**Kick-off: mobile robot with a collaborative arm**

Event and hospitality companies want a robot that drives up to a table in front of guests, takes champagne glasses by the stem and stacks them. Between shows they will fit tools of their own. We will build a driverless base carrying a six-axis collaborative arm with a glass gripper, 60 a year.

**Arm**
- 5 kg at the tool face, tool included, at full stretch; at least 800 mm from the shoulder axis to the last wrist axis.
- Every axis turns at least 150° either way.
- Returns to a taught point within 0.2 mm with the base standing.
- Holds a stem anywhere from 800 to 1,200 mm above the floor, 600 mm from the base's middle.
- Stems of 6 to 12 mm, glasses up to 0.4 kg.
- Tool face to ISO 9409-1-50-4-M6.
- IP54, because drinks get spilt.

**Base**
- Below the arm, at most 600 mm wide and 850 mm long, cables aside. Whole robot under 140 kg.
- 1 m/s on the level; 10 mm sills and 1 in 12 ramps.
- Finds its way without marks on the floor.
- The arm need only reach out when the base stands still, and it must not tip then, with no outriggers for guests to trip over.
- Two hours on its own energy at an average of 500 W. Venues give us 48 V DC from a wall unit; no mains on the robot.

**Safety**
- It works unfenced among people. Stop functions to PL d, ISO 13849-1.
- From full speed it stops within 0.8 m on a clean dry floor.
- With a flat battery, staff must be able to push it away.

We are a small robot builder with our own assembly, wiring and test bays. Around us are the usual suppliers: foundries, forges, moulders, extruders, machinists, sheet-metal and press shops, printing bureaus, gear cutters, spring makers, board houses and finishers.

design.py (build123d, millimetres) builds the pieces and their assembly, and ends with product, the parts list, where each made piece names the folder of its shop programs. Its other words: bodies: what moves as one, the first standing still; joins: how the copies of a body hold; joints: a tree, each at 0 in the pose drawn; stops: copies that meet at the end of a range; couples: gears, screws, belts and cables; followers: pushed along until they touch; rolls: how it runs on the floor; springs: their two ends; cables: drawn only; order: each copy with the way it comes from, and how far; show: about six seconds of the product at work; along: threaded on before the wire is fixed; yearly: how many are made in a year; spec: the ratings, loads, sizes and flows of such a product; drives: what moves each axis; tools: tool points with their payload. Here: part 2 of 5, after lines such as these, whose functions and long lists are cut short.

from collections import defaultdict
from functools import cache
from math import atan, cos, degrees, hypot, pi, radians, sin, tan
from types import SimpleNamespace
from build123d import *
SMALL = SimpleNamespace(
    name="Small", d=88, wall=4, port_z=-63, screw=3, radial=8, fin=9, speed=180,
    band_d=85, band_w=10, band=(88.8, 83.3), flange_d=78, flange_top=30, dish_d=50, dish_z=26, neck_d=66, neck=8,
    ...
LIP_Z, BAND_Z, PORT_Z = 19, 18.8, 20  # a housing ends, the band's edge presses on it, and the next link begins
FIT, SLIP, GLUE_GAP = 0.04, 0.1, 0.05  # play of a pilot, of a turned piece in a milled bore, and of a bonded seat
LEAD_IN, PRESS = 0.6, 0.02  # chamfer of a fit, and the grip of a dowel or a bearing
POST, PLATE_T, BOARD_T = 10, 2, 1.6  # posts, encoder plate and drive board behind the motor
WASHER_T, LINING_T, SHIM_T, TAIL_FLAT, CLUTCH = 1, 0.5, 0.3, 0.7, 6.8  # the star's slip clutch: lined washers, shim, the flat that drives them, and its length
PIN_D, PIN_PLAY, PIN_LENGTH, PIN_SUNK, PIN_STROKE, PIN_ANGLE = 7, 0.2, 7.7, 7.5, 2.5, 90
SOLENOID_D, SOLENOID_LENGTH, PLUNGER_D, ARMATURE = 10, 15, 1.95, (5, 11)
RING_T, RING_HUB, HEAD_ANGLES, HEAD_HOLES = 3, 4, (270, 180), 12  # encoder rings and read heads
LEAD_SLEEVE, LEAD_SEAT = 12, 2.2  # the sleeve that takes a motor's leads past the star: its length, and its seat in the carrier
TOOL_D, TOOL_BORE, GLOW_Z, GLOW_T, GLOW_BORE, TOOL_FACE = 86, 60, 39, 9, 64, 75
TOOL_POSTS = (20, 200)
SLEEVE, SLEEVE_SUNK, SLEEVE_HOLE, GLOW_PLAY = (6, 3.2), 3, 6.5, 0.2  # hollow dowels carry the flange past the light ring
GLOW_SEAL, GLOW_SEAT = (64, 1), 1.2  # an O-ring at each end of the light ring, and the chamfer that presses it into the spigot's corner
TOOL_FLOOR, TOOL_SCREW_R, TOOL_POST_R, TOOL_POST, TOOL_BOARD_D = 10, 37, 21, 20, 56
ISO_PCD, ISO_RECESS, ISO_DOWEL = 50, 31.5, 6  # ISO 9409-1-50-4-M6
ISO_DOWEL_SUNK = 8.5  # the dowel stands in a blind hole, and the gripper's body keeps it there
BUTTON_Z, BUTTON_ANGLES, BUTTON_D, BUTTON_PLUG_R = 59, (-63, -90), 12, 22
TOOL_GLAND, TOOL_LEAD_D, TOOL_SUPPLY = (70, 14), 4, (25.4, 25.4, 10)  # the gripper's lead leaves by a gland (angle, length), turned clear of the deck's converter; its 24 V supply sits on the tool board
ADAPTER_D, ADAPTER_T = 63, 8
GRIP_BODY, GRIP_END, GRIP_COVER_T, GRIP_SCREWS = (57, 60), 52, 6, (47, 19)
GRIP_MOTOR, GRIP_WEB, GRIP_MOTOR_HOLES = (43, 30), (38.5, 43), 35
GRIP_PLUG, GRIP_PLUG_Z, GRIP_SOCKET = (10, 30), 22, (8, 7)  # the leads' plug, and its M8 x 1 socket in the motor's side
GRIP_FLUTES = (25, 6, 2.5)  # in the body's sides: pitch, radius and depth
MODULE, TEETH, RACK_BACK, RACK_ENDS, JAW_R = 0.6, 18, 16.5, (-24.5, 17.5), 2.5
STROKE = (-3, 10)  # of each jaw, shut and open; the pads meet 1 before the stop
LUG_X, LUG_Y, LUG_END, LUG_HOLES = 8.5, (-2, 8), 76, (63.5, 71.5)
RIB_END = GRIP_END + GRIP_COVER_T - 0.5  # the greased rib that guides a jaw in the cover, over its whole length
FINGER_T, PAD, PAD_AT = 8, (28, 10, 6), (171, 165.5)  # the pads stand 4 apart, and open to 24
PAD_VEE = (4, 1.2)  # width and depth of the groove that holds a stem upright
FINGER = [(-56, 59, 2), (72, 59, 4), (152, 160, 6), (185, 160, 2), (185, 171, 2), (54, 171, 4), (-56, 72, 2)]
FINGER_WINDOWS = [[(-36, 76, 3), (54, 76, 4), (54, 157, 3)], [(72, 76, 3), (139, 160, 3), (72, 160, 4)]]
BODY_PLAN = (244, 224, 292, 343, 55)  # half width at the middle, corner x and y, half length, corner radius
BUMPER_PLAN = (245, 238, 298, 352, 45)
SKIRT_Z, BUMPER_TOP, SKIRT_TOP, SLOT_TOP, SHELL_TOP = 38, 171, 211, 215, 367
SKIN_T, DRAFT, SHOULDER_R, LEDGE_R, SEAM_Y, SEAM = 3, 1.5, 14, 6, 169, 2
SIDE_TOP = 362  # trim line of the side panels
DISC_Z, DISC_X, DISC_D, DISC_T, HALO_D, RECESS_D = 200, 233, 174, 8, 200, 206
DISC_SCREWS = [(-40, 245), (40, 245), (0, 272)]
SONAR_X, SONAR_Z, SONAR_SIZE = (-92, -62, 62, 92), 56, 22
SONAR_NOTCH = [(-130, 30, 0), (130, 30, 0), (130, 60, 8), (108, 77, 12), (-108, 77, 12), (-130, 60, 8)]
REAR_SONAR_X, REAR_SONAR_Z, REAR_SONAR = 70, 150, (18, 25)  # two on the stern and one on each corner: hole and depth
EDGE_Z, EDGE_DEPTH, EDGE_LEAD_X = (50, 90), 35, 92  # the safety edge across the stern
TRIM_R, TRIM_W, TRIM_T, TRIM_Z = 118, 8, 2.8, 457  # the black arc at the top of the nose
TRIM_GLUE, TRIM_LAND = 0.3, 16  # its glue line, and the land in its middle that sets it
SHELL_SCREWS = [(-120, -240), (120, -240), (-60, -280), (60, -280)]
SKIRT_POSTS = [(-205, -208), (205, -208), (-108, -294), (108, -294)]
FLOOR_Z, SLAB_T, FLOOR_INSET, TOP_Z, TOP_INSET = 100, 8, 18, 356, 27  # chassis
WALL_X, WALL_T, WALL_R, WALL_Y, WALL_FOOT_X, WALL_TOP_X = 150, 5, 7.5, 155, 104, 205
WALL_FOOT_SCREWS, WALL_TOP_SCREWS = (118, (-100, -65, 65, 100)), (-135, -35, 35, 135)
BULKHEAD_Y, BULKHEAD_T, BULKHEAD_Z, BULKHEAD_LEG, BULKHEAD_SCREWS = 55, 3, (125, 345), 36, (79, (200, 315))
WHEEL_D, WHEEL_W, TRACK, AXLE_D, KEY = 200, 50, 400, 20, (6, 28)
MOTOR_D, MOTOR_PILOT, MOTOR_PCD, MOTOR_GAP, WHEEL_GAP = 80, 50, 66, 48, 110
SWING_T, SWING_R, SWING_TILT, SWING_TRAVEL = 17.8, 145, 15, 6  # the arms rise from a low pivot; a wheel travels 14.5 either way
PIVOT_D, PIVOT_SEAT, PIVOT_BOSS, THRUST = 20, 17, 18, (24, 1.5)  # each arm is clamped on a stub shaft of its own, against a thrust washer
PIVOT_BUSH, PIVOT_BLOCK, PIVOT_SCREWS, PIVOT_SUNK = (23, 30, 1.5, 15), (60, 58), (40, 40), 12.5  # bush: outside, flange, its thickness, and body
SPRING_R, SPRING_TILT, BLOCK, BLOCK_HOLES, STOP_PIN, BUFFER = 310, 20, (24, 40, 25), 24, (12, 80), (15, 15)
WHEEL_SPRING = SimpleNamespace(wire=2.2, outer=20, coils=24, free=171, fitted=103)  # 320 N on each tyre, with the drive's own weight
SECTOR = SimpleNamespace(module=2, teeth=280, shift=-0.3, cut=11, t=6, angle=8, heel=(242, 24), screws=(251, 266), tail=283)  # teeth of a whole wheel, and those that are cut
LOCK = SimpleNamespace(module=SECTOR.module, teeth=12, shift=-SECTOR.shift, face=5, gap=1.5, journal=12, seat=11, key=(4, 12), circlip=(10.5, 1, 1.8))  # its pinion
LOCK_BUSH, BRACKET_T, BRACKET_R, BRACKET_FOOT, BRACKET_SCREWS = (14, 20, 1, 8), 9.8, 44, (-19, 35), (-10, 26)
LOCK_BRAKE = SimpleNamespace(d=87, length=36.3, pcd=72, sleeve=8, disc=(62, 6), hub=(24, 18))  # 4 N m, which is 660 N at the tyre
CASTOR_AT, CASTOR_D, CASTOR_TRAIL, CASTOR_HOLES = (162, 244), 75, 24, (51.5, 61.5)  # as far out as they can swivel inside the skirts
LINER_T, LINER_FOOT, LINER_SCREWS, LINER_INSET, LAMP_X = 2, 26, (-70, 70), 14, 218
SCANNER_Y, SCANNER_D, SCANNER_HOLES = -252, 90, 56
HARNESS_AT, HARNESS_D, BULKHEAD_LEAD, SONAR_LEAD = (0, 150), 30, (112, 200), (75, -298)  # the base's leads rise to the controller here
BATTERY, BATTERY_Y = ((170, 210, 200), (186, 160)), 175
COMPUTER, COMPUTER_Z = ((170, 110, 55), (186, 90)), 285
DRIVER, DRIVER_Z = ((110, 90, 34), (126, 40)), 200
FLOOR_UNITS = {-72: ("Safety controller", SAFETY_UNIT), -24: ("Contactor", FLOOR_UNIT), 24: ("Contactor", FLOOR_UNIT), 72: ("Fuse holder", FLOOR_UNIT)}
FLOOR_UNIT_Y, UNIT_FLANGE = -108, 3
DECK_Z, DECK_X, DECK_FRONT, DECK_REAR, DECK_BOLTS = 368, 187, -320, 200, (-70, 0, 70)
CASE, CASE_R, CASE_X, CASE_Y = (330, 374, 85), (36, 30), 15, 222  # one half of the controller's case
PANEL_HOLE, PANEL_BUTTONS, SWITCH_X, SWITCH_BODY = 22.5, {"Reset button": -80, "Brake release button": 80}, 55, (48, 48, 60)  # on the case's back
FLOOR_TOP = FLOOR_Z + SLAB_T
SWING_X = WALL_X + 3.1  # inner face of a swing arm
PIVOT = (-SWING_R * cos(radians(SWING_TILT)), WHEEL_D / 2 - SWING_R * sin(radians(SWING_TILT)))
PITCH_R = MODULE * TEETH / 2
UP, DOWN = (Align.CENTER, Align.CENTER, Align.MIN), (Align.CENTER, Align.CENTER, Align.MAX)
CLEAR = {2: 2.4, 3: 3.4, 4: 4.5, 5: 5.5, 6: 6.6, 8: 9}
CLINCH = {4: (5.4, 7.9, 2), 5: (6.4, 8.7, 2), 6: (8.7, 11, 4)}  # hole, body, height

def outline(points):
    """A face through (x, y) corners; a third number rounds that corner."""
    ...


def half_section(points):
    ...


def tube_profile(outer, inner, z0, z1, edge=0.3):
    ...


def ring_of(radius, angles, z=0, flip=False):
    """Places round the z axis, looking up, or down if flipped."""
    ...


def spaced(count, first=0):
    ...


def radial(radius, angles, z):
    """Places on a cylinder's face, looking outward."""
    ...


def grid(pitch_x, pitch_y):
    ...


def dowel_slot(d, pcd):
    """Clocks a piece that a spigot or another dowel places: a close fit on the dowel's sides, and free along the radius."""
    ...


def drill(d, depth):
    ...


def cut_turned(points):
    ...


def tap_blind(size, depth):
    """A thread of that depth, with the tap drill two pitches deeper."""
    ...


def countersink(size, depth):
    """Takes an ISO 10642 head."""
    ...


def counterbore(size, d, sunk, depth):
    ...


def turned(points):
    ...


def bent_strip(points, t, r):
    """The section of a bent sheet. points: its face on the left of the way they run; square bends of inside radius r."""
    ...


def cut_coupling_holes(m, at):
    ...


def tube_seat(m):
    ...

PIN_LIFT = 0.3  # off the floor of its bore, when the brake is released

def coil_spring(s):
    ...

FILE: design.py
def plain_ring(outer, inner, t):
    with BuildPart() as ring:
        Cylinder(outer / 2, t, align=UP)
        Hole(inner / 2)
    return ring.part


def clutch_lining(m):
    return plain_ring(m.clutch_d, m.tail_d + 0.4, LINING_T)


def clutch_shim(m):
    """Chosen on the bench, from 0.1 to 0.6, to set the torque at which the star slips."""
    return plain_ring(m.clutch_d - 1, m.tail_d + 0.1, SHIM_T)


def lead_sleeve(m):
    return plain_ring(*m.lead_sleeve, LEAD_SLEEVE)


def circlip(m):
    groove_d, t, width = m.circlip
    with BuildPart() as clip:
        with BuildSketch():
            Circle(groove_d / 2 + width)
            with Locations(*[(x, groove_d / 2 + 2) for x, _ in grid(5, 0)]):
                Circle(1.9)
                Circle(0.85, mode=Mode.SUBTRACT)
            Circle(groove_d / 2, mode=Mode.SUBTRACT)
            Rectangle(1, groove_d, align=(Align.CENTER, Align.MIN), mode=Mode.SUBTRACT)
        extrude(amount=t)
    return clip.part


def rotor_ring(m):
    return turned(tube_profile(m.ring_d, m.tail_d, 0, RING_T, 0.3))


def hub_screw(m):
    """The set screw of the output's ring, 3 long, set lightly on the wire tube: the ring carries no torque."""
    return radial((tube_seat(m) - FIT / 2) / 2 + 3, [0], -RING_T - RING_HUB / 2)[0]


def output_ring(m):
    """z = 0 lies on the wire tube's shoulder. With its set screw loose, flange and tube draw out at the front."""
    bore, hub, r = tube_seat(m) / 2, tube_seat(m) / 2 + 3, m.ring_d / 2
    with BuildPart() as ring:
        revolve(half_section([(bore, 0), (r, 0, 0.3), (r, -RING_T, 0.3), (hub, -RING_T), (hub, -RING_T - RING_HUB, 0.3), (bore, -RING_T - RING_HUB, 0.3)]), Axis.Z)
        with Locations(hub_screw(m) * Pos(0, 0, 1)):
            drill(2.5, 5)
    return ring.part


def make_read_head():
    with BuildPart() as head:
        Box(8, HEAD_HOLES + 5, 1.5, align=UP)
        Box(8, HEAD_HOLES - 5, RING_T, align=UP)
        with Locations(*[(0, y, 1.5) for _, y in grid(0, HEAD_HOLES)]):
            drill(CLEAR[2], 1.5)
    return head.part


def make_solenoid():
    """z = 0 is its nose. The armature travels in the room inside."""
    stem, room, r = PLUNGER_D / 2 + 0.1, 3.1, SOLENOID_D / 2
    return turned([(stem, 0), (r, 0, 0.4), (r, SOLENOID_THREAD), (r + 1, SOLENOID_THREAD), (r + 1, SOLENOID_THREAD + 1.5), (r, SOLENOID_THREAD + 1.5),
                   (r, SOLENOID_LENGTH, 0.4), (0, SOLENOID_LENGTH),
                   (0, ARMATURE[1] + PIN_STROKE), (room, ARMATURE[1] + PIN_STROKE), (room, ARMATURE[0]), (stem, ARMATURE[0])])


SOLENOID_NOSE = PIN_LIFT + PIN_LENGTH + PIN_STROKE - PIN_SUNK  # behind the carrier; the locked pin rests on it
SOLENOID_THREAD = POST + PLATE_T - SOLENOID_NOSE  # up to the collar that seats on the plate


def make_solenoid_plunger():
    return turned([(0, -PIN_STROKE), (PLUNGER_D / 2, -PIN_STROKE, 0.2), (PLUNGER_D / 2, ARMATURE[0]), (3, ARMATURE[0]), (3, ARMATURE[1]), (0, ARMATURE[1])])


# ================================================================ tool flange and gripper
def tool_socket_profile():
    m = SMALL
    r, top = m.flange_d / 2, PORT_Z + m.band_w
    return [(r, PORT_Z, LEAD_IN), (m.band_d / 2, PORT_Z, 0.3), (m.band_d / 2, top), (TOOL_D / 2, top), (TOOL_D / 2, GLOW_Z, 0.3), (GLOW_BORE / 2 - 0.1, GLOW_Z),
            (GLOW_BORE / 2 - 0.1, GLOW_Z + 1.5, 0.3), (TOOL_BORE / 2, GLOW_Z + 1.5, 0.3), (TOOL_BORE / 2, m.flange_top, 0.3), (r, m.flange_top)]


def tool_screws(z):
    return ring_of(TOOL_SCREW_R, spaced(4, 45), z)


def make_tool_socket():
    with BuildPart() as socket:
        revolve(half_section(tool_socket_profile()), Axis.Z)
        cut_coupling_holes(SMALL, Location())
        with Locations(*tool_screws(GLOW_Z)):
            drill(3, GLOW_Z - SMALL.flange_top)
            drill(SLEEVE[0], SLEEVE_SUNK)
    return socket.part


def glow_profile():
    bore, r, z0, z1 = GLOW_BORE / 2, TOOL_D / 2, GLOW_Z + GLOW_PLAY / 2, GLOW_Z + GLOW_T - GLOW_PLAY / 2
    return [(bore, z0, GLOW_SEAT), (r, z0, 0.5), (r, z1, 0.5), (bore, z1, GLOW_SEAT)]


def make_light_ring():
    """Only a window, held between two O-rings: the sleeves that pass through it take the screws' force and the tool's load."""
    with BuildPart() as ring:
        revolve(half_section(glow_profile()), Axis.Z)
        with Locations(*tool_screws(GLOW_Z + GLOW_T)):
            drill(SLEEVE_HOLE, GLOW_T)
    return ring.part


def make_light_ring_seal():
    bore, cord = GLOW_SEAL
    with BuildPart() as seal:
        Torus((bore + cord) / 2, cord / 2)
    return seal.part


def sleeve_profile():
    bore, r, length = SLEEVE[1] / 2, (SLEEVE[0] - FIT / 2) / 2, GLOW_T + 2 * SLEEVE_SUNK
    return [(bore, 0), (r, 0, 0.3), (r, length, 0.3), (bore, length)]


def make_tool_sleeve():
    return turned(sleeve_profile())


def tool_flange_profile():
    back, floor = GLOW_Z + GLOW_T, TOOL_FACE - TOOL_FLOOR
    return [(0, floor), (TOOL_BORE / 2, floor), (TOOL_BORE / 2, back - 1.5, 0.3), (GLOW_BORE / 2 - 0.1, back - 1.5, 0.3), (GLOW_BORE / 2 - 0.1, back),
            (TOOL_D / 2, back, 0.3), (TOOL_D / 2, TOOL_FACE, 1.5), (ISO_RECESS / 2, TOOL_FACE, 0.5), (ISO_RECESS / 2, TOOL_FACE - 5), (0, TOOL_FACE - 5)]


TOOL_SCREW_SUNK = 9.5


def make_tool_flange():
    """Its face is ISO 9409-1-50-4-M6."""
    with BuildPart() as flange:
        revolve(half_section(tool_flange_profile()), Axis.Z)
        with Locations(*ring_of(ISO_PCD / 2, spaced(4, 45), TOOL_FACE)):
            drill(6, TOOL_FLOOR)
        with Locations((ISO_PCD / 2, 0, TOOL_FACE)):
            drill(ISO_DOWEL, ISO_DOWEL_SUNK)
        with Locations(*ring_of(TOOL_POST_R, TOOL_POSTS, TOOL_FACE)):
            drill(3, TOOL_FLOOR)
        with Locations(*tool_screws(TOOL_FACE)):
            counterbore(3, 6, TOOL_SCREW_SUNK, 30)
        with Locations(*[p * FLIP for p in tool_screws(GLOW_Z + GLOW_T)]):
            drill(SLEEVE[0], SLEEVE_SUNK)
        with Locations(*radial(TOOL_D / 2, (*BUTTON_ANGLES, TOOL_GLAND[0]), BUTTON_Z)):
            drill(10, 15)
    return flange.part


def tool_board_holes():
    return ring_of(TOOL_POST_R, [-a for a in TOOL_POSTS], BOARD_T)  # the board lies face down


def make_tool_board():
    with BuildPart() as board:
        Cylinder(TOOL_BOARD_D / 2, BOARD_T, align=UP)
        with Locations(*tool_board_holes()):
            drill(3.2, BOARD_T)
    return board.part


def make_tool_button():
    return turned([(0, -12), (5, -12, 0.4), (5, 0), (BUTTON_D / 2, 0), (BUTTON_D / 2, 1, 0.4), (4, 1), (4, 1.6, 0.3), (0, 1.6)])


def make_tool_gland():
    """z = 0 lies on the tool flange."""
    bore, length = TOOL_LEAD_D / 2, TOOL_GLAND[1]
    return turned([(bore, -8), (5, -8, 0.4), (5, 0), (6.5, 0), (6.5, length - 4), (4, length), (bore, length)])


def make_tool_supply():
    """z = 0 lies on the tool board's back."""
    with BuildPart() as supply:
        Box(*TOOL_SUPPLY, align=DOWN)
    return supply.part


def adapter_profile():
    r = (ISO_RECESS - FIT) / 2
    return [(0, -4), (r, -4, LEAD_IN), (r, 0), (ADAPTER_D / 2, 0, 0.5), (ADAPTER_D / 2, ADAPTER_T, 0.5), (0, ADAPTER_T)]


def make_gripper_adapter():
    with BuildPart() as adapter:
        revolve(half_section(adapter_profile()), Axis.Z)
        with Locations(*ring_of(ISO_PCD / 2, spaced(4, 45), ADAPTER_T)):
            countersink(6, ADAPTER_T)
        extrude(dowel_slot(ISO_DOWEL, ISO_PCD), amount=ADAPTER_T, mode=Mode.SUBTRACT)
        with Locations(*[(x, y, ADAPTER_T) for x, y in GRIP_SCREW_PLACES]):
            drill(4, ADAPTER_T)
    return adapter.part


GRIP_SCREW_PLACES = grid(*GRIP_SCREWS)
JAW_LENGTH = RACK_ENDS[1] - RACK_ENDS[0]
JAW_SLOT = (RACK_BACK - LUG_X + 0.06, JAW_LENGTH + STROKE[1] - STROKE[0], JAW_R - 0.1)  # guides and stops a jaw
RACK_ROOM = (2 * RACK_BACK + 0.2, JAW_SLOT[1] + 1, JAW_R)  # the pocket in which the racks slide


def grip_plug(r, z=GRIP_PLUG_Z):
    return radial(r, [90], z)[0]


def grip_flutes():
    pitch, r, depth = GRIP_FLUTES
    return [Pos(x, y, ADAPTER_T) * FLIP for x, y in grid(pitch, GRIP_BODY[1] + 2 * (r - depth))]


def make_gripper_body():
    with BuildPart() as body:
        with BuildSketch(Plane.XY.offset(ADAPTER_T)):
            RectangleRounded(*GRIP_BODY, 10)
        extrude(amount=GRIP_END - ADAPTER_T)
        with Locations((0, 0, GRIP_WEB[0])):
            drill(GRIP_MOTOR[0] + 1, GRIP_WEB[0])
        with BuildSketch(Plane.XY.offset(GRIP_WEB[1])):
            RectangleRounded(*RACK_ROOM)
        extrude(amount=GRIP_END, mode=Mode.SUBTRACT)
        with Locations((0, 0, GRIP_WEB[1])):
            drill(10, 5)
            with GridLocations(1, GRIP_MOTOR_HOLES, 1, 2):
                countersink(3, 5)
        with Locations(*[(x, y, GRIP_END) for x, y in GRIP_SCREW_PLACES]):
            drill(CLEAR[4], GRIP_END)
        with Locations(grip_plug(GRIP_BODY[1] / 2)):
            drill(GRIP_PLUG[0] + 1, 16)
        with Locations(*grip_flutes()):
            drill(2 * GRIP_FLUTES[1], GRIP_WEB[0] - ADAPTER_T)
    return body.part


def make_gripper_plug():
    """z = 0 lies on the motor. It goes in through the body's wall, when the motor is in its place."""
    (d, length), (screw_d, depth) = GRIP_PLUG, GRIP_SOCKET
    return turned([(0, 0.5 - depth), (screw_d / 2, 0.5 - depth, 0.4), (screw_d / 2, 0), (d / 2, 0), (d / 2, length - 8), (d / 2 - 0.8, length), (0, length)])


def jaw_slots():
    return grid(LUG_X + RACK_BACK, 0)


def make_gripper_cover():
    with BuildPart() as cover:
        with BuildSketch(Plane.XY.offset(GRIP_END)):
            RectangleRounded(GRIP_BODY[0] + 4, GRIP_BODY[1] + 4, 10)
            with Locations(*jaw_slots()):
                RectangleRounded(*JAW_SLOT, mode=Mode.SUBTRACT)
        extrude(amount=GRIP_COVER_T)
        with Locations(*[(x, y, GRIP_END + GRIP_COVER_T) for x, y in GRIP_SCREW_PLACES]):
            countersink(4, GRIP_COVER_T)
    return cover.part


BACKLASH = 0.08
RACK_Z = (GRIP_WEB[1] + 0.05, GRIP_END - 0.05)


def jaw_steps():
    """A jaw's rack, its guide rib, and the lug that carries a finger: the plan of each, and where it ends."""
    return {name: (outline([(x, y0, r), (RACK_BACK, y0, r), (RACK_BACK, y1, r), (x, y1, r)]), end) for name, x, (y0, y1), r, end in (
        ("lug", LUG_X, LUG_Y, 0, LUG_END), ("rib", LUG_X, RACK_ENDS, JAW_R, RIB_END), ("rack", PITCH_R - MODULE, RACK_ENDS, JAW_R, RACK_Z[1]))}


def rack_gaps():
    step = pi * MODULE
    return [k * step for k in range(int(-STROKE[1] / step) - 3, int(-STROKE[0] / step) + 4)]


def make_jaw():
    slope, half = tan(radians(20)), pi * MODULE / 4 + BACKLASH / 2
    with BuildPart() as jaw:
        for plan, end in jaw_steps().values():
            extrude(Plane.XY.offset(RACK_Z[0]) * plan, amount=end - RACK_Z[0])
        with BuildSketch(Plane.XY.offset(RACK_Z[0])):
            with Locations(*[(PITCH_R, y) for y in rack_gaps()]):
                add(outline([(x * MODULE, side * (half - x * MODULE * slope)) for x, side in ((-1.2, -1), (1.25, -1), (1.25, 1), (-1.2, 1))]))
        extrude(amount=RACK_Z[1] - RACK_Z[0], mode=Mode.SUBTRACT)
        with Locations(*finger_screws(LUG_Y[1])):
            drill(3, 12)
    return jaw.part


def finger_screws(y):
    return [Pos((LUG_X + RACK_BACK) / 2, y, z) * Rot(-90, 0, 0) for z in LUG_HOLES]


PINION_Z, PINION_BORE, PINION_FLAT = (GRIP_WEB[1] + 0.5, GRIP_END - 0.5), 5, 2


def tip_and_root(gear):
    return [gear.module * (gear.teeth / 2 + gear.shift + height) for height in (1, -1.25)]


def tooth_edges(gear, numbers):
    """Involute teeth, each with half of the gap on either side; tooth 0 lies on +x."""
    teeth, pitch, slope = gear.teeth, gear.module * gear.teeth / 2, tan(radians(20))
    base, (tip, root) = pitch * cos(radians(20)), tip_and_root(gear)
    def half(r):
        roll = (max(r / base, 1) ** 2 - 1) ** 0.5
        return (gear.module * (pi / 2 + 2 * gear.shift * slope) - BACKLASH) / (2 * pitch) + slope - radians(20) - roll + atan(roll)
    def at(k, r, side):
        a = 2 * pi * k / teeth + side * half(r)
        return Vector(r * cos(a), r * sin(a))
    edges, foot = [], max(base, root)
    for k in numbers:
        edges.append(Edge.make_three_point_arc(at(k, tip, -1), at(k, tip, 0), at(k, tip, 1)))
        for side in (-1, 1):
            edges += [Edge.make_three_point_arc(at(k, foot, side), at(k, 0.6 * foot + 0.4 * tip, side), at(k, tip, side)), Edge.make_line(at(k, root, side), at(k + side / 2, root, 0))]
            if base > root:
                edges.append(Edge.make_line(at(k, root, side), at(k, base, side)))
    return edges


def gear_outline(gear):
    return Face(Wire(tooth_edges(gear, range(gear.teeth))))


def flatted(d, flat):
    with BuildSketch() as section:
        Circle(d / 2)
        split(bisect_by=Plane.YZ.offset(flat), keep=Keep.BOTTOM)
    return section.sketch


def make_pinion():
    with BuildPart() as pinion:
        extrude(Plane.XY.offset(PINION_Z[0]) * gear_outline(SimpleNamespace(module=MODULE, teeth=TEETH, shift=0)), amount=PINION_Z[1] - PINION_Z[0])
        extrude(flatted(PINION_BORE, PINION_FLAT), amount=GRIP_END, mode=Mode.SUBTRACT)
    return pinion.part


GRIP_SOCKET_AT = grip_plug(GRIP_MOTOR[0] / 2, GRIP_PLUG_Z - GRIP_WEB[0])


def make_gripper_motor():
    """z = 0 is its face."""
    with BuildPart() as motor:
        revolve(half_section([(0, -GRIP_MOTOR[1]), (GRIP_MOTOR[0] / 2, -GRIP_MOTOR[1], 1), (GRIP_MOTOR[0] / 2, 0, 0.5), (4.97, 0), (4.97, 2, 0.3),
                              (PINION_BORE / 2, 2), (PINION_BORE / 2, -10), (0, -10)]), Axis.Z)
        with GridLocations(1, GRIP_MOTOR_HOLES, 1, 2):
            drill(3, 6)
        with Locations(GRIP_SOCKET_AT):
            drill(*GRIP_SOCKET)
    return motor.part


def make_gripper_motor_shaft():
    with BuildPart() as shaft:
        with Locations((0, 0, -9.9)):
            Cylinder(PINION_BORE / 2 - 0.03, 9.9 + PINION_Z[0] - GRIP_WEB[0], align=UP)
        extrude(flatted(PINION_BORE - 0.06, PINION_FLAT - 0.03), amount=PINION_Z[1] - GRIP_WEB[0])
    return shaft.part


def make_finger():
    """Flat on z = 0; its y runs down from the tool face. The second pair of holes serves the other jaw."""
    with BuildPart() as finger:
        with BuildSketch():
            add(outline(FINGER))
            for window in FINGER_WINDOWS:
                add(outline(window), mode=Mode.SUBTRACT)
        extrude(amount=FINGER_T)
        with Locations(*[(side * (LUG_X + RACK_BACK) / 2, y, FINGER_T) for side in (-1, 1) for y in LUG_HOLES]):
            drill(CLEAR[3], FINGER_T)
    return finger.part


def make_finger_pad():
    """Its back lies on y = 0, and its groove runs along z."""
    (length, height, t), (width, depth) = PAD, PAD_VEE
    with BuildPart() as pad:
        extrude(outline([(-length / 2, 0), (-length / 2, -t, 1), (-width / 2, -t), (0, depth - t), (width / 2, -t), (length / 2, -t, 1), (length / 2, 0)]), amount=height)
    return pad.part


# ================================================================ base: skins
def bow_radius(half, rise):
    return (half ** 2 + rise ** 2) / (2 * rise)


def plan_corner(plan):
    """The middle of a corner's arc, and the ways from it to where the side's bow and the end's bow begin."""
    width, x, y, length, radius = plan
    side, end = bow_radius(y, width - x), bow_radius(x, length - y)
    side_at, end_at = Vector(width - side, 0), Vector(0, length - end)
    span = end_at - side_at
    along = ((side - radius) ** 2 - (end - radius) ** 2 + span.length ** 2) / (2 * span.length)
    way = span.normalized()
    corner = side_at + way * along + Vector(-way.Y, way.X) * ((side - radius) ** 2 - along ** 2) ** 0.5
    return corner, *[(corner - at).normalized() for at in (side_at, end_at)]


@cache
def plan_of(plan, inset):
    """The base from above: bowed sides and ends with round corners."""
    (width, _, _, length, radius), (corner, a, b) = plan, plan_corner(plan)
    arc = [corner + v.normalized() * (radius - inset) for v in (a, a + b, b)]
    points = [(width - inset, 0), *[(p.X, p.Y) for p in arc], (0, length - inset), *[(-p.X, p.Y) for p in arc[::-1]]]
    points += [(-u, -v) for u, v in points]
    return Face(Wire([Edge.make_three_point_arc(points[k - 1], points[k], points[k + 1]) for k in range(0, len(points), 2)]))


def lean_at(z):
    return (z - SKIRT_Z) * tan(radians(DRAFT))


@cache
def hood(plan, z0, z1, radius, wall=0):
    """The solid under a skin, or under its inner face if a wall is given."""
    with BuildPart() as body:
        loft([Plane.XY.offset(z) * plan_of(plan, lean_at(z) + wall) for z in (z0, z1 - wall)], ruled=True)
        fillet(body.faces().sort_by(Axis.Z)[-1].edges(), radius - wall)
    return body.part


def keep_box(x0, x1, y0, y1, z0, z1):
    add(Solid.make_box(x1 - x0, y1 - y0, z1 - z0, Plane((x0, y0, z0))), mode=Mode.INTERSECT)


def end_skin(plan, z0, z1, radius):
    with BuildPart() as skin:
        add(hood(plan, z0 - 5, z1, radius))
        add(hood(plan, z0 - 10, z1, radius, SKIN_T), mode=Mode.SUBTRACT)
        keep_box(-300, 300, -400, -SEAM_Y, z0, z1 + 1)
    return skin.part


def make_upper_shell():
    with BuildPart() as shell:
        add(end_skin(BODY_PLAN, SLOT_TOP, SHELL_TOP, SHOULDER_R))
        with Locations(*[(x, y, SHELL_TOP) for x, y in SHELL_SCREWS]):
            drill(5, SKIN_T)
    return shell.part


SCANNER_HOLE = SCANNER_D + 6


def make_bumper():
    with BuildPart() as bumper:
        add(end_skin(BUMPER_PLAN, SKIRT_Z, BUMPER_TOP, LEDGE_R))
        with Locations(*[(x, y, BUMPER_TOP) for x, y in SKIRT_POSTS]):
            drill(6, SKIN_T)
        with Locations((0, SCANNER_Y, BUMPER_TOP)):
            drill(SCANNER_HOLE, SKIN_T)
        extrude(Plane.XZ.offset(300) * outline(SONAR_NOTCH), amount=70, mode=Mode.SUBTRACT)
    return bumper.part


def battery_notch():
    x, y = BATTERY[0][0] / 2 + 6, -BATTERY_Y - BATTERY[0][1] / 2 - 6
    return [(-x, 20 - SEAM_Y), (-x, y, 10), (x, y, 10), (x, 20 - SEAM_Y)]


STERN_R = bow_radius(BODY_PLAN[1], BODY_PLAN[3] - BODY_PLAN[2])


def on_stern(x, z):
    """On the rear skirt's bow, looking out."""
    return Pos(0, STERN_R - BODY_PLAN[3], z) * Rot(0, 0, degrees(x / STERN_R)) * Pos(0, lean_at(z) - STERN_R) * Rot(90 - DRAFT, 0, 0)


def rear_sonar_places():
    corner, a, b = plan_corner(BODY_PLAN)
    turn, out = (a + b).get_angle(Vector(0, 1)), Pos(0, lean_at(REAR_SONAR_Z) - BODY_PLAN[4]) * Rot(90 - DRAFT, 0, 0)
    return [place for s in (-1, 1) for place in (on_stern(s * REAR_SONAR_X, REAR_SONAR_Z), Pos(s * corner.X, -corner.Y, REAR_SONAR_Z) * Rot(0, 0, s * turn) * out)]


EDGE_LEAD_AT = on_stern(EDGE_LEAD_X, sum(EDGE_Z) / 2)


def make_rear_sonar():
    """z = 0 lies on the skin."""
    hole, depth = REAR_SONAR
    r = (hole - SLIP) / 2
    return turned([(0, -depth), (r, -depth, 0.5), (r, 0), (r + 2, 0), (r + 2, 2, 1), (0, 2)])


def make_safety_edge():
    """Its back lies on the stern's bow, from corner to corner. It switches in the first 5 mm, and gives 20 more."""
    (z0, z1), half = EDGE_Z, plan_corner(BODY_PLAN)[2].get_angle(Vector(0, 1))
    section = outline([(STERN_R - lean_at(z0), z0), (STERN_R + EDGE_DEPTH, z0, 16), (STERN_R + EDGE_DEPTH, z1, 16), (STERN_R - lean_at(z1), z1)])
    centre = Pos(0, STERN_R - BODY_PLAN[3])
    with BuildPart() as edge:
        revolve(centre * Rot(0, 0, -90 - half) * (Plane.XZ * section), Axis(centre.position, OUT), 2 * half)
    return edge.part


def make_rear_skirt():
    """Drawn at the front, like the other end skins, and turned round."""
    with BuildPart() as skirt:
        add(end_skin(BODY_PLAN, SKIRT_Z, SKIRT_TOP, LEDGE_R))
        with Locations(*[(x, y, SKIRT_TOP) for x, y in SKIRT_POSTS]):
            drill(6, SKIN_T)
        extrude(Plane.XY.offset(SKIRT_TOP + 1) * outline(battery_notch()), amount=-SKIN_T - 2, mode=Mode.SUBTRACT)
        for d, places in ((REAR_SONAR[0], rear_sonar_places()), (6, [EDGE_LEAD_AT])):
            with Locations(*[p * Pos(0, 0, 1) for p in places]):
                drill(d, SKIN_T + 3)
    return skirt.part


def disc_frame(x):
    """On the light disc's axis, looking outward; x runs along the base and y upward."""
    return Plane.YZ.offset(x).location * Pos(0, DISC_Z)


def disc_screws(x):
    return [disc_frame(x) * Pos(y, z - DISC_Z) for y, z in DISC_SCREWS]


def disc_recess(wall=0):
    with BuildPart() as recess:
        r = RECESS_D / 2 + 0.6 * wall
        revolve(Plane.XZ * outline([(0, -wall), (r, -wall, 4 + wall), (r + 0.6 * (25 + wall), 25), (0, 25)]), Axis.Z)
    return disc_frame(DISC_X) * recess.part


def side_body(z0, wall=0):
    with BuildPart() as body:
        add(hood(BODY_PLAN, z0, SHELL_TOP, SHOULDER_R, wall))
        add(disc_recess(wall), mode=Mode.SUBTRACT)
    return body.part


def make_side_panel():
    with BuildPart() as panel:
        add(side_body(SKIRT_Z - 5))
        add(side_body(SKIRT_Z - 10, SKIN_T), mode=Mode.SUBTRACT)
        keep_box(0, 300, SEAM - SEAM_Y, SEAM_Y - SEAM, SKIRT_Z, SIDE_TOP)
        with Locations(*disc_screws(DISC_X), halo_lead(DISC_X)):
            drill(6, SKIN_T)
    return panel.part


def halo_lead(x):
    return disc_frame(x) * Pos(0, (DISC_D + HALO_D) / 4)


def make_light_disc():
    with BuildPart() as disc:
        Cylinder(DISC_D / 2, DISC_T, align=UP)
        with Locations(*[(y, z - DISC_Z, DISC_T) for y, z in DISC_SCREWS]):
            countersink(5, DISC_T)
    return disc.part


def make_side_light():
    return turned([(DISC_D / 2 + 1, 0), (HALO_D / 2, 0), (HALO_D / 2, DISC_T + 1, 3), (DISC_D / 2 + 1, DISC_T + 1, 1)])


def make_nose_trim():
    with BuildPart() as land:
        with Locations((0, -BODY_PLAN[3], TRIM_Z - TRIM_R)):
            Box(TRIM_LAND, 40, 3 * TRIM_W)
        add(hood(BODY_PLAN, 300, SHELL_TOP, SHOULDER_R, -1), mode=Mode.INTERSECT)
        add(hood(BODY_PLAN, SLOT_TOP - 5, SHELL_TOP, SHOULDER_R), mode=Mode.SUBTRACT)
    with BuildPart() as trim:
        add(hood(BODY_PLAN, 300, SHELL_TOP, SHOULDER_R, -TRIM_T))
        add(hood(BODY_PLAN, SLOT_TOP - 5, SHELL_TOP, SHOULDER_R, -TRIM_GLUE), mode=Mode.SUBTRACT)
        add(land.part)
        with BuildSketch(Plane.XZ.offset(300)):
            with Locations((0, TRIM_Z)):
                Circle(TRIM_R)
                Circle(TRIM_R - TRIM_W, mode=Mode.SUBTRACT)
        extrude(amount=60, mode=Mode.INTERSECT)
        keep_box(-100, 100, -400, 0, 0, SIDE_TOP)
    return trim.part


def sonar_places():
    """On the bumper's bow, looking out; z = 0 lies in its outer face."""
    _, x, y, length, _ = BUMPER_PLAN
    bow = bow_radius(x, length - y)
    return [Pos(0, bow - length, SONAR_Z) * Rot(0, 0, degrees(at / bow)) * Pos(0, lean_at(SONAR_Z) - bow) * Rot(90, 0, 0) for at in SONAR_X]


SONAR_SEAT = 11


def make_sonar_bezel():
    with BuildPart() as bezel:
        add(hood(BUMPER_PLAN, SKIRT_Z - 10, BUMPER_TOP, LEDGE_R, SKIN_T))
        add(hood(BUMPER_PLAN, SKIRT_Z - 5, BUMPER_TOP, 2 * LEDGE_R, 2 * SKIN_T), mode=Mode.SUBTRACT)
        keep_box(-146, 146, -400, -300, SKIRT_Z, 92)
        with BuildSketch(*[Plane(p * Pos(0, 0, -SONAR_SEAT)) for p in sonar_places()]):
            RectangleRounded(SONAR_SIZE + 6, SONAR_SIZE + 6, 8)
        extrude(amount=SONAR_SEAT - 1.5 * SKIN_T)
        with BuildSketch(*[Plane(p) for p in sonar_places()]):
            RectangleRounded(SONAR_SIZE + 0.6, SONAR_SIZE + 0.6, 6.3)
        extrude(amount=-SONAR_SEAT, mode=Mode.SUBTRACT)
    return bezel.part


def make_sonar():
    """z = 0 is its flange's seat."""
    with BuildPart() as sonar:
        with BuildSketch():
            RectangleRounded(SONAR_SIZE, SONAR_SIZE, 6)
        extrude(amount=SONAR_SEAT - SKIN_T + 0.5)
        with BuildSketch():
            RectangleRounded(SONAR_SIZE + 5, SONAR_SIZE + 5, 7)
        extrude(amount=-8)
    return sonar.part


def make_slot_floor():
    with BuildPart() as floor:
        extrude(Plane.XY.offset(BUMPER_TOP) * plan_of(BODY_PLAN, LINER_INSET), amount=LINER_T)
        keep_box(-300, 300, -400, -SEAM_Y, 0, 400)
        with Locations(*[(x, y, BUMPER_TOP + LINER_T) for x, y in SKIRT_POSTS]):
            drill(CLEAR[5], LINER_T)
        with Locations((0, SCANNER_Y, BUMPER_TOP + LINER_T)):
            drill(SCANNER_HOLE, LINER_T)
    return floor.part


LINER_Y, LINER_X = 1 - SEAM_Y, 227  # the face of the slot's back wall, and its half width
LAMP_Z = (BUMPER_TOP + LINER_T + SLOT_TOP) / 2


def liner_screws(z):
    return [Pos(x, LINER_Y - 15, z) for x in LINER_SCREWS]

def make_slot_liner():
    """Foot, back wall and ceiling of the scanner's slot."""
    foot = FLOOR_TOP + LINER_T
    with BuildPart() as liner:
        section = bent_strip([(LINER_Y - LINER_FOOT, foot), (LINER_Y, foot), (LINER_Y, SLOT_TOP), (-360, SLOT_TOP)], LINER_T, LINER_T)
        extrude(Plane.YZ * section, amount=LINER_X, both=True)
        extrude(plan_of(BODY_PLAN, lean_at(SLOT_TOP) + SKIN_T + 1.5), amount=300, mode=Mode.INTERSECT)
        with Locations((0, SCANNER_Y, SLOT_TOP + LINER_T)):
            drill(SCANNER_HOLE, LINER_T)
        with Locations(*liner_screws(foot)):
            drill(CLINCH[4][0], LINER_T)
        with Locations(*[Pos(s * LAMP_X, LINER_Y, LAMP_Z) * Rot(90, 0, 0) for s in (-1, 1)]):
            drill(6, LINER_T)
        with Locations(Pos(0, LINER_Y, LINER_LEAD_Z) * Rot(90, 0, 0)):
            drill(HARNESS_D, LINER_T)
    return liner.part


LINER_LEAD_Z = 140


def make_slot_light():
    with BuildPart() as lamp:
        Box(14, 36, 8, align=UP)
        fillet(lamp.edges().group_by(Axis.Z)[-1], 3)
    return lamp.part


# ================================================================ base: chassis and drive
def castor_places():
    return [Pos(x, y, FLOOR_Z) for x, y in grid(2 * CASTOR_AT[0], 2 * CASTOR_AT[1])]


def wall_foot_screws(side):
    return [(side * WALL_FOOT_SCREWS[0], y) for y in WALL_FOOT_SCREWS[1]]


def floor_unit_place(x):
    return Pos(x, FLOOR_UNIT_Y, FLOOR_TOP) * Rot(0, 0, 90)


PIVOT_SHOULDER = SWING_X - THRUST[1]
PIVOT_JOURNAL = PIVOT_BLOCK[0] + 2 * (PIVOT_BUSH[2] + 0.1)  # a washer at each end runs 0.1 clear of a bush's flange


def pivot_block_place(side):
    """On the pivot's axis, in the middle of a block."""
    return Pos(side * (PIVOT_SHOULDER - PIVOT_JOURNAL / 2), *PIVOT)


def pivot_screws(side, z):
    return [Pos(pivot_block_place(side).position.X + x, PIVOT[0] + y, z) for x, y in grid(*PIVOT_SCREWS)]


LOCK_CENTRES, LOCK_TILT = LOCK.module * (SECTOR.teeth + LOCK.teeth) / 2, radians(SWING_TILT + SECTOR.angle)
LOCK_AXIS = (PIVOT[0] + LOCK_CENTRES * cos(LOCK_TILT), PIVOT[1] + LOCK_CENTRES * sin(LOCK_TILT))
LOCK_PINION_X = SWING_X + SWING_T + LOCK.gap + LOCK.face  # the pinion's outer face
BRACKET_X = LOCK_PINION_X + 0.1 + LOCK_BUSH[2]  # the bracket's inner face
BRACKET_HEIGHT = LOCK_AXIS[1] - FLOOR_TOP


def bracket_screws(side, z):
    return [Pos(side * (BRACKET_X + BRACKET_T / 2), LOCK_AXIS[0] + y, z) for y in BRACKET_SCREWS]


def floor_unit_screws():
    return [p for x, (_, unit) in FLOOR_UNITS.items() for p in unit_screws(unit, floor_unit_place(x), 0)]


def harness_holes(z):
    """In the top plate: one for the controller's leads, and one under the main switch."""
    return [Pos(x, HARNESS_AT[1], z) for x in (HARNESS_AT[0], CASE_X + SWITCH_X)]


def unit_screws(unit, at, z=UNIT_FLANGE):
    return [at * Pos(x, y, z) for x, y in grid(*unit[1])]


def make_floor_plate():
    reach, wheel = WALL_X - 3, WHEEL_GAP
    with BuildPart() as plate:
        with BuildSketch(Plane.XY.offset(FLOOR_Z)):
            add(plan_of(BODY_PLAN, FLOOR_INSET))
            for s in (-1, 1):
                add(outline([(s * 300, -wheel), (s * reach, -wheel, 8), (s * reach, -MOTOR_GAP, 8), (s * 9, -MOTOR_GAP, 8),
                             (s * 9, MOTOR_GAP, 8), (s * reach, MOTOR_GAP, 8), (s * reach, wheel, 8), (s * 300, wheel)]), mode=Mode.SUBTRACT)
        extrude(amount=SLAB_T)
        with Locations((0, 0, FLOOR_TOP)):
            with Locations(*[(p.position.X + x, p.position.Y + y) for p in castor_places() for x, y in grid(*CASTOR_HOLES)]):
                drill(8, SLAB_T)
            with Locations(*wall_foot_screws(-1), *wall_foot_screws(1)):
                drill(CLEAR[6], SLAB_T)
            with Locations(*[(x, s * y) for x, y in SKIRT_POSTS for s in (-1, 1)], *[(x, y + SCANNER_Y) for x, y in grid(SCANNER_HOLES, SCANNER_HOLES)]):
                drill(CLEAR[5], SLAB_T)
            with Locations(*bracket_screws(-1, 0), *bracket_screws(1, 0)):
                drill(CLEAR[5], SLAB_T)
            with Locations(*[(s * SONAR_LEAD[0], SONAR_LEAD[1]) for s in (-1, 1)]):
                drill(14, SLAB_T)
            with Locations(*liner_screws(0)):
                drill(CLEAR[4], SLAB_T)
            with Locations(*unit_screws(BATTERY, Pos(0, BATTERY_Y), 0), *pivot_screws(-1, 0), *pivot_screws(1, 0)):
                drill(6, SLAB_T)
        with Locations(*floor_unit_screws()):
            drill(4, SLAB_T)
    return plate.part


def on_wall(points, x=WALL_X):
    """Places on the right wall, looking outward."""
    return [Plane.YZ.offset(x).location * Pos(y, z) for y, z in points]


def both_ends(points):
    return [(s * y, z) for y, z in points for s in (-1, 1)]


def spring_seat(x=0):
    """On a swing arm's tail, looking along its spring."""
    return Pos(x, *PIVOT) * Rot(SPRING_TILT, 0, 0) * Pos(0, SPRING_R)


def block_screws():
    return [tuple((spring_seat() * Pos(0, y, WHEEL_SPRING.fitted + BLOCK[2] / 2)).position)[1:] for y, _ in grid(BLOCK_HOLES, 0)]


def bulkhead_screws():
    return [(BULKHEAD_SCREWS[0], z) for z in BULKHEAD_SCREWS[1]]


WALL_LEAD = (0, 294)  # the side light's lead passes here


def make_chassis_wall():
    """The right wall; its holes are alike at both ends, so that it serves on the left too."""
    inner, foot = WALL_X - WALL_T, FLOOR_TOP + WALL_T
    with BuildPart() as wall:
        extrude(Plane.XZ * bent_strip([(WALL_FOOT_X, foot), (inner, foot), (inner, TOP_Z), (WALL_TOP_X, TOP_Z)], WALL_T, WALL_R), amount=WALL_Y, both=True)
        top = WHEEL_D / 2 + MOTOR_GAP + 14
        extrude(Plane.YZ * outline([(-MOTOR_GAP, 0), (MOTOR_GAP, 0), (MOTOR_GAP, top, 24), (-MOTOR_GAP, top, 24)]), amount=WALL_X + 1, mode=Mode.SUBTRACT)
        with Locations(*[(x, y, foot) for x, y in wall_foot_screws(1)], *[(DECK_X, y, TOP_Z) for y in DECK_BOLTS + WALL_TOP_SCREWS]):
            drill(CLINCH[6][0], WALL_T)
        for d, points in ((CLEAR[6], both_ends(block_screws())), (CLEAR[5], both_ends(bulkhead_screws())), (5, DISC_SCREWS), (12, [WALL_LEAD])):
            with Locations(*on_wall(points)):
                drill(d, WALL_T)
    return wall.part


def bulkhead_face(z, outer):
    """On the rear bulkhead, looking toward the end of the base (outer) or toward its middle."""
    return Pos(0, BULKHEAD_Y + outer * BULKHEAD_T, z) * Rot(-90 if outer else 90, 0, 0)


def bulkhead_leads():
    return [Pos(s * BULKHEAD_LEAD[0], 0) * bulkhead_face(BULKHEAD_LEAD[1], True) for s in (-1, 1)]


def make_bulkhead():
    x, y = WALL_X - WALL_T - BULKHEAD_T, BULKHEAD_Y + BULKHEAD_T
    with BuildPart() as bulkhead:
        section = bent_strip([(-x, BULKHEAD_Y + BULKHEAD_LEG), (-x, y), (x, y), (x, BULKHEAD_Y + BULKHEAD_LEG)], BULKHEAD_T, 4)
        extrude(Plane.XY.offset(BULKHEAD_Z[0]) * section, amount=BULKHEAD_Z[1] - BULKHEAD_Z[0])
        with Locations(*on_wall(bulkhead_screws(), x + BULKHEAD_T), *on_wall(bulkhead_screws(), -x)):
            drill(CLINCH[5][0], BULKHEAD_T)
        with Locations(*unit_screws(DRIVER, bulkhead_face(DRIVER_Z, False), 0), *unit_screws(COMPUTER, bulkhead_face(COMPUTER_Z, True), 0)):
            drill(CLINCH[4][0], BULKHEAD_T)
        with Locations(*bulkhead_leads()):
            drill(HARNESS_D, BULKHEAD_T)
    return bulkhead.part


def make_top_plate():
    top = TOP_Z + SLAB_T
    with BuildPart() as plate:
        with BuildSketch(Plane.XY.offset(TOP_Z)):
            add(plan_of(BODY_PLAN, TOP_INSET - 9.5))
            Rectangle(600, 2 * (SEAM_Y - 3), mode=Mode.INTERSECT)
            add(plan_of(BODY_PLAN, TOP_INSET))
        extrude(amount=SLAB_T)
        with Locations(*[(s * DECK_X, y, top) for s in (-1, 1) for y in DECK_BOLTS]):
            drill(CLEAR[6], SLAB_T)
        with Locations(*[(s * DECK_X, y, top) for s in (-1, 1) for y in WALL_TOP_SCREWS]):
            countersink(6, SLAB_T)
        with Locations(*[(x, s * y, top) for s in (-1, 1) for x, y in SHELL_SCREWS]):
            drill(4, SLAB_T)
        with Locations(*harness_holes(top)):
            drill(HARNESS_D, SLAB_T)
    return plate.part


SWING_SEAT = Rot(0, 0, SPRING_TILT - SWING_TILT) * Pos(SPRING_R, 0, SWING_T / 2) * Rot(-90, 0, 0)


def sector_screws(angle, z):
    return [Rot(0, 0, angle) * Pos(r, 0, z) for r in SECTOR.screws]


def swing_outline():
    """The tail carries the lock's sector, and its end is the spring's seat; its heel lies flat on the floor plate when the wheel has dropped all the way."""
    def corner(angle, x, y, r):
        return (*tuple((Rot(0, 0, angle) * Pos(x, y)).position)[:2], r)
    boss, pad, heel = PIVOT_BOSS, MOTOR_D / 2 + 5, FLOOR_TOP - PIVOT[1]
    side = [(-boss, boss, boss - 1), (50, boss, 30), (SWING_R - 35, pad, 25), (SWING_R + 35, pad, 25)]
    top = [corner(SPRING_TILT - SWING_TILT, SPRING_R + x, 0, r) for x, r in ((-20, 10), (12, 3))]
    under = [corner(SWING_TRAVEL - SWING_TILT, SPRING_R + x, heel, r) for x, r in ((8, 3), (-70, 10))]
    return outline(side[:-1] + [(SECTOR.tail, pad, 4)] + top + under + [(x, -y, r) for x, y, r in side[::-1]])


def make_swing_arm():
    """Flat on z = 0, with the pivot at the origin and the axle on x."""
    with BuildPart() as arm:
        extrude(swing_outline(), amount=SWING_T)
        with Locations((0, 0, SWING_T)):
            drill(PIVOT_SEAT, SWING_T)
        with Locations(*sector_screws(SECTOR.angle, SWING_T)):
            drill(6, SWING_T)
        with Locations((SWING_R, 0, SWING_T)):
            drill(MOTOR_PILOT, SWING_T)
            with PolarLocations(MOTOR_PCD / 2, 4, 45):
                drill(CLEAR[6], SWING_T)
        with Locations(SWING_SEAT):
            tap_blind(4, 12)
    return arm.part


PIVOT_END, PIVOT_THREAD = THRUST[1] + SWING_T - 0.5, 16  # the seat ends short of the arm's face, so that the screw clamps the arm


def pivot_shaft_profile():
    r, seat = PIVOT_D / 2, (PIVOT_SEAT - FIT) / 2
    return [(0, -PIVOT_JOURNAL), (r, -PIVOT_JOURNAL, 0.3), (r, 0, 0.3), (seat, 0), (seat, PIVOT_END, LEAD_IN), (0, PIVOT_END)]


def pivot_shaft_ends():
    return [Pos(0, 0, PIVOT_END), Pos(0, 0, -PIVOT_JOURNAL) * FLIP]


def make_pivot_shaft():
    """z = 0 is its shoulder. With the outer screw undone, the arm slides off sideways with its gearmotor."""
    with BuildPart() as shaft:
        revolve(half_section(pivot_shaft_profile()), Axis.Z)
        with Locations(*pivot_shaft_ends()):
            tap_blind(8, PIVOT_THREAD)
    return shaft.part


def make_thrust_washer():
    return turned(tube_profile(THRUST[0], PIVOT_SEAT + 0.1, 0, THRUST[1], 0.3))


def pivot_block_screws():
    return [Pos(x, y, -PIVOT_BOSS) * FLIP for x, y in grid(*PIVOT_SCREWS)]


def make_pivot_block():
    """Hangs under the floor plate; the pivot runs along x."""
    height = FLOOR_Z - PIVOT[1] + PIVOT_BOSS
    with BuildPart() as block:
        with Locations((0, 0, -PIVOT_BOSS)):
            Box(*PIVOT_BLOCK, height, align=UP)
        chamfer(block.edges().filter_by(Axis.X), 1)
        with Locations(*radial(PIVOT_BLOCK[0] / 2, [0], 0)):
            drill(PIVOT_BUSH[0], PIVOT_BLOCK[0])
        with Locations(*pivot_block_screws()):
            counterbore(6, 11, PIVOT_SUNK, height)
    return block.part


def block_holes():
    return on_wall([(y, BLOCK[2] / 2) for y, _ in grid(BLOCK_HOLES, 0)], BLOCK[0] / 2)


def make_spring_block():
    with BuildPart() as block:
        Box(*BLOCK, align=UP)
        chamfer(block.edges().filter_by(Axis.Z), 1)
        with Locations((0, 0, BLOCK[2])):
            drill(STOP_PIN[0] - 2 * PRESS, BLOCK[2])
        with Locations(*block_holes()):
            drill(6, BLOCK[0])
    return block.part


def make_wheel_spring():
    return coil_spring(WHEEL_SPRING)


def on_sector(r, *sides):
    """In the middle of the gap before the first tooth (-1), or after the last (1)."""
    return [p.position for p in ring_of(r, [side * 180 * SECTOR.cut / SECTOR.teeth for side in sides])]


def sector_outline(rim):
    """rim: its outer edges, between those two gaps."""
    (x, width), root = SECTOR.heel, tip_and_root(SECTOR)[1]
    back = [*on_sector(root, -1), *on_sector(root - 6, -1), Vector(x, -width / 2), Vector(x, width / 2), *on_sector(root - 6, 1), *on_sector(root, 1)]
    face = Face(Wire(rim + [Edge.make_line(a, b) for a, b in zip(back, back[1:])]))
    return face if face.normal_at().Z > 0 else -face


def make_lock_sector():
    """Flat on z = 0, with the swing arm's pivot at the origin."""
    with BuildPart() as sector:
        extrude(sector_outline(tooth_edges(SECTOR, range(-(SECTOR.cut // 2), SECTOR.cut // 2 + 1))), amount=SECTOR.t)
        with Locations(*sector_screws(0, SECTOR.t)):
            countersink(6, SECTOR.t)
    return sector.part


LOCK_HUB_PLAY = 0.2  # between the brake's hub and the bracket
LOCK_SHOULDER = BRACKET_X + BRACKET_T + LOCK_HUB_PLAY - LOCK_PINION_X
LOCK_GROOVE = (LOCK.circlip[0], LOCK_SHOULDER + LOCK_BRAKE.hub[1], LOCK.circlip[1] + 0.1)  # diameter, inner wall and width, to DIN 471
LOCK_KEY_Z, LOCK_END = LOCK_SHOULDER + LOCK_BRAKE.hub[1] / 2, LOCK_GROOVE[1] + 3


def lock_pinion_profile():
    """Its blank; z = 0 is the outer face of the teeth."""
    tip, journal, seat = tip_and_root(LOCK)[0], LOCK.journal / 2, (LOCK.seat - FIT / 2) / 2
    return [(0, -LOCK.face), (tip, -LOCK.face), (tip, 0), (journal, 0), (journal, LOCK_SHOULDER, 0.2), (seat, LOCK_SHOULDER), (seat, LOCK_END, 0.5), (0, LOCK_END)]


def make_lock_pinion():
    groove_d, wall, width = LOCK_GROOVE
    with BuildPart() as pinion:
        extrude(gear_outline(LOCK), amount=-LOCK.face, dir=OUT)
        revolve(half_section([(0, 0), *lock_pinion_profile()[3:]]), Axis.Z)
        cut_turned([p[:2] for p in tube_profile(LOCK.journal, groove_d, wall, wall + width)])
        extrude(key_slot(LOCK.seat, LOCK.key, LOCK_KEY_Z), amount=5, mode=Mode.SUBTRACT)
    return pinion.part


def bracket_outline(foot):
    r = BRACKET_R
    return outline([(BRACKET_FOOT[0], -foot), (BRACKET_FOOT[1], -foot), (BRACKET_FOOT[1], -60, 10), (r, -30, 20), (r, r, r - 1), (-r, r, r - 1), (-r, -10, 20), (BRACKET_FOOT[0], -66, 4)])


def lock_brake_screws(z):
    return ring_of(LOCK_BRAKE.pcd / 2, spaced(3, 90), z)


def bracket_foot_holes():
    return [Pos(x, -BRACKET_HEIGHT, BRACKET_T / 2) * Rot(90, 0, 0) for x in BRACKET_SCREWS]


def make_lock_bracket():
    """Flat on z = 0, about the pinion's axis. Both faces are ground, as the brake's disc runs on one of them on each side of the base.
    The play of its screws in the floor plate sets the backlash."""
    with BuildPart() as bracket:
        extrude(bracket_outline(BRACKET_HEIGHT), amount=BRACKET_T)
        with Locations((0, 0, BRACKET_T)):
            drill(LOCK_BUSH[0], BRACKET_T)
        with Locations(*lock_brake_screws(BRACKET_T)):
            drill(4, BRACKET_T)
        with Locations(*bracket_foot_holes()):
            tap_blind(5, 10)
    return bracket.part


def make_lock_brake():
    """z = 0 lies on the bracket: three sleeves, the armature plate and the coil's body."""
    b, bore = LOCK_BRAKE, LOCK_BRAKE.hub[0] / 2 + 0.5
    with BuildPart() as brake:
        revolve(half_section([(bore, b.disc[1]), (b.d / 2 - 0.5, b.disc[1]), (b.d / 2 - 0.5, b.disc[1] + 5), (b.d / 2, b.disc[1] + 5), (b.d / 2, b.length, 0.8), (bore, b.length)]), Axis.Z)
        with Locations(*lock_brake_screws(0)):
            Cylinder(b.sleeve / 2, b.disc[1], align=UP)
        with Locations(*lock_brake_screws(b.length)):
            drill(4.3, b.length)
    return brake.part


def make_lock_brake_disc():
    (d, t), (hub, length), bore = LOCK_BRAKE.disc, LOCK_BRAKE.hub, LOCK.seat / 2
    with BuildPart() as disc:
        revolve(half_section([(bore, LOCK_HUB_PLAY), (hub / 2, LOCK_HUB_PLAY), (hub / 2, 0), (d / 2, 0), (d / 2, t), (hub / 2, t),
                              (hub / 2, LOCK_HUB_PLAY + length), (bore, LOCK_HUB_PLAY + length)]), Axis.Z)
        Box(bore + 1.8, LOCK.key[0], 2 * length, align=(Align.MIN, Align.CENTER, Align.MIN), mode=Mode.SUBTRACT)
    return disc.part


HUB_Z = TRACK / 2 - WHEEL_W / 2 - SWING_X  # from the gearmotor's face to the wheel
HUB_LENGTH = 40


def make_wheel_gearmotor():
    """z = 0 is its face: gearbox, motor, and the cover over brake and encoder."""
    r, pilot = MOTOR_D / 2, (MOTOR_PILOT - FIT) / 2
    with BuildPart() as motor:
        revolve(half_section([(0, -138), (32, -138, 3), (32, -114), (36, -114, 1), (36, -54), (r, -54, 1), (r, 0, 1), (pilot, 0), (pilot, 5, LEAD_IN),
                              (13.1, 5), (13.1, -30), (0, -30)]), Axis.Z)
        with PolarLocations(MOTOR_PCD / 2, 4, 45):
            drill(6, 12)
    return motor.part


KEY_DEPTH = {4: 2.5, 6: 3.5}  # in the shaft, to DIN 6885


def key_slot(d, size, z=0):
    with BuildSketch(Plane.YZ.offset(d / 2 - KEY_DEPTH[size[0]])) as slot:
        with Locations((0, z)):
            SlotOverall(size[1], size[0], rotation=90)
    return slot.sketch


def make_wheel_axle():
    end = HUB_Z + HUB_LENGTH - 0.5
    with BuildPart() as axle:
        revolve(half_section([(0, -29.9), (13, -29.9), (13, HUB_Z), (AXLE_D / 2 - 0.01, HUB_Z), (AXLE_D / 2 - 0.01, end, 1), (4, end), (4, end - 16), (0, end - 16)]), Axis.Z)
        extrude(key_slot(AXLE_D, KEY, HUB_Z + HUB_LENGTH / 2), amount=5, mode=Mode.SUBTRACT)
    return axle.part


def parallel_key(d, size):
    with BuildPart() as key:
        extrude(key_slot(d, size), amount=size[0])
    return key.part


def make_wheel_hub():
    rim = WHEEL_D / 2 - 18
    with BuildPart() as hub:
        revolve(half_section([(AXLE_D / 2, 0, 0.5), (22, 0), (24, 20), (rim - 6, 20), (rim - 5, 0), (rim, 0), (rim, WHEEL_W), (rim - 5, WHEEL_W), (rim - 6, 28),
                              (24, 28), (22, HUB_LENGTH), (AXLE_D / 2, HUB_LENGTH)]), Axis.Z)
        Box(AXLE_D / 2 + 2.8, KEY[0], HUB_LENGTH, align=(Align.MIN, Align.CENTER, Align.MIN), mode=Mode.SUBTRACT)
    return hub.part


def make_tyre():
    with BuildPart() as tyre:
        revolve(Plane.XZ * outline([(WHEEL_D / 2 - 18, 0), (WHEEL_D / 2, 0, 9), (WHEEL_D / 2, WHEEL_W, 9), (WHEEL_D / 2 - 18, WHEEL_W)]), Axis.Z)
    return tyre.part


def flanged_bush(d, size):
    """z = 0 lies under its flange."""
    (outside, flange, t, length), bore = size, d / 2 + 0.03
    return turned([(bore, t, 0.3), (flange / 2, t), (flange / 2, 0), (outside / 2, 0), (outside / 2, -length, 0.3), (bore, -length, 0.3)])


def make_bump_stop():
    """It centres the spring on the tail, and meets the stop pin."""
    return turned([(0, -10), (2, -10, 0.4), (2, 0), (BUFFER[0] / 2, 0), (BUFFER[0] / 2, BUFFER[1]), (0, BUFFER[1])])


CASTOR_AXLE = Pos(-CASTOR_TRAIL, 0, CASTOR_D / 2 - FLOOR_Z) * Rot(90, 0, 0)


def make_castor_plate():
    with BuildPart() as plate:
        with BuildSketch():
            RectangleRounded(67, 77, 6)
            with GridLocations(*CASTOR_HOLES, 2, 2):
                Circle(4.1, mode=Mode.SUBTRACT)
        extrude(amount=-2.5)
        revolve(half_section([(0, -2.5), (18, -2.5), (23, -6.5), (5, -6.5), (5, -14.2), (7.5, -14.2), (5, -16.6), (0, -16.6)]), Axis.Z)  # race and king pin
    return plate.part


def make_castor_fork():
    crown, axle = -11.5, CASTOR_AXLE.position.Z
    with BuildPart() as fork:
        extrude(Plane.YZ * bent_strip([(16, axle - 20), (16, crown - 2.5), (-16, crown - 2.5), (-16, axle - 20)], 2.5, 3.5), amount=CASTOR_D, both=True)
        extrude(Plane.XZ * outline([(-25, crown), (-25, crown - 9), (-CASTOR_TRAIL - 13, axle - 10, 9), (10 - CASTOR_TRAIL, axle - 10, 9), (25, crown - 9), (25, crown)]),
                amount=CASTOR_D, both=True, mode=Mode.INTERSECT)
        revolve(half_section([(0, crown), (25, crown), (23, crown + 4.8), (0, crown + 4.8)]), Axis.Z)
        drill(10.2, 20)
        with Locations(CASTOR_AXLE):
            Cylinder(4, 46)
    return fork.part


def make_castor_wheel():
    r = CASTOR_D / 2
    with BuildPart() as wheel:
        revolve(Plane.XZ * outline([(4.1, -15.8), (9, -15.8), (9, -5), (r - 12, -5), (r - 10, -12.5), (r, -12.5, 4),
                                    (r, 12.5, 4), (r - 10, 12.5), (r - 12, 5), (9, 5), (9, 15.8), (4.1, 15.8)]), Axis.Z)
    return wheel.part


def make_laser_scanner():
    r, window, roof = SCANNER_D / 2, BUMPER_TOP + 5 - FLOOR_TOP, SLOT_TOP - 2 - FLOOR_TOP
    with BuildPart() as scanner:
        revolve(half_section([(0, 0), (r, 0, 1), (r, window, 2), (r - 11, window), (r - 2, roof), (r, roof), (r, roof + 12, 3), (0, roof + 12)]), Axis.Z)
        with Locations(*[Pos(x, y) * Rot(180, 0, 0) for x, y in grid(SCANNER_HOLES, SCANNER_HOLES)]):
            drill(5, 10)
    return scanner.part


def cased_unit(unit, screw, fins=0):
    """A bought unit on two flanges, with cooling fins or a plain lid."""
    (length, width, height), pitch = unit
    with BuildPart() as case:
        Box(length, width, height, align=UP)
        chamfer(case.edges().group_by(Axis.Z)[-1], 2)
        with BuildSketch():
            RectangleRounded(pitch[0] + 16, width, 3)
            with Locations(*grid(*pitch)):
                Circle(CLEAR[screw] / 2, mode=Mode.SUBTRACT)
        extrude(amount=UNIT_FLANGE)
        if fins:
            with Locations((0, 0, height)):
                with GridLocations(length / (fins + 1), 1, fins, 1):
                    Box(length / (fins + 1) - 3, width, 12, mode=Mode.SUBTRACT)
    return case.part
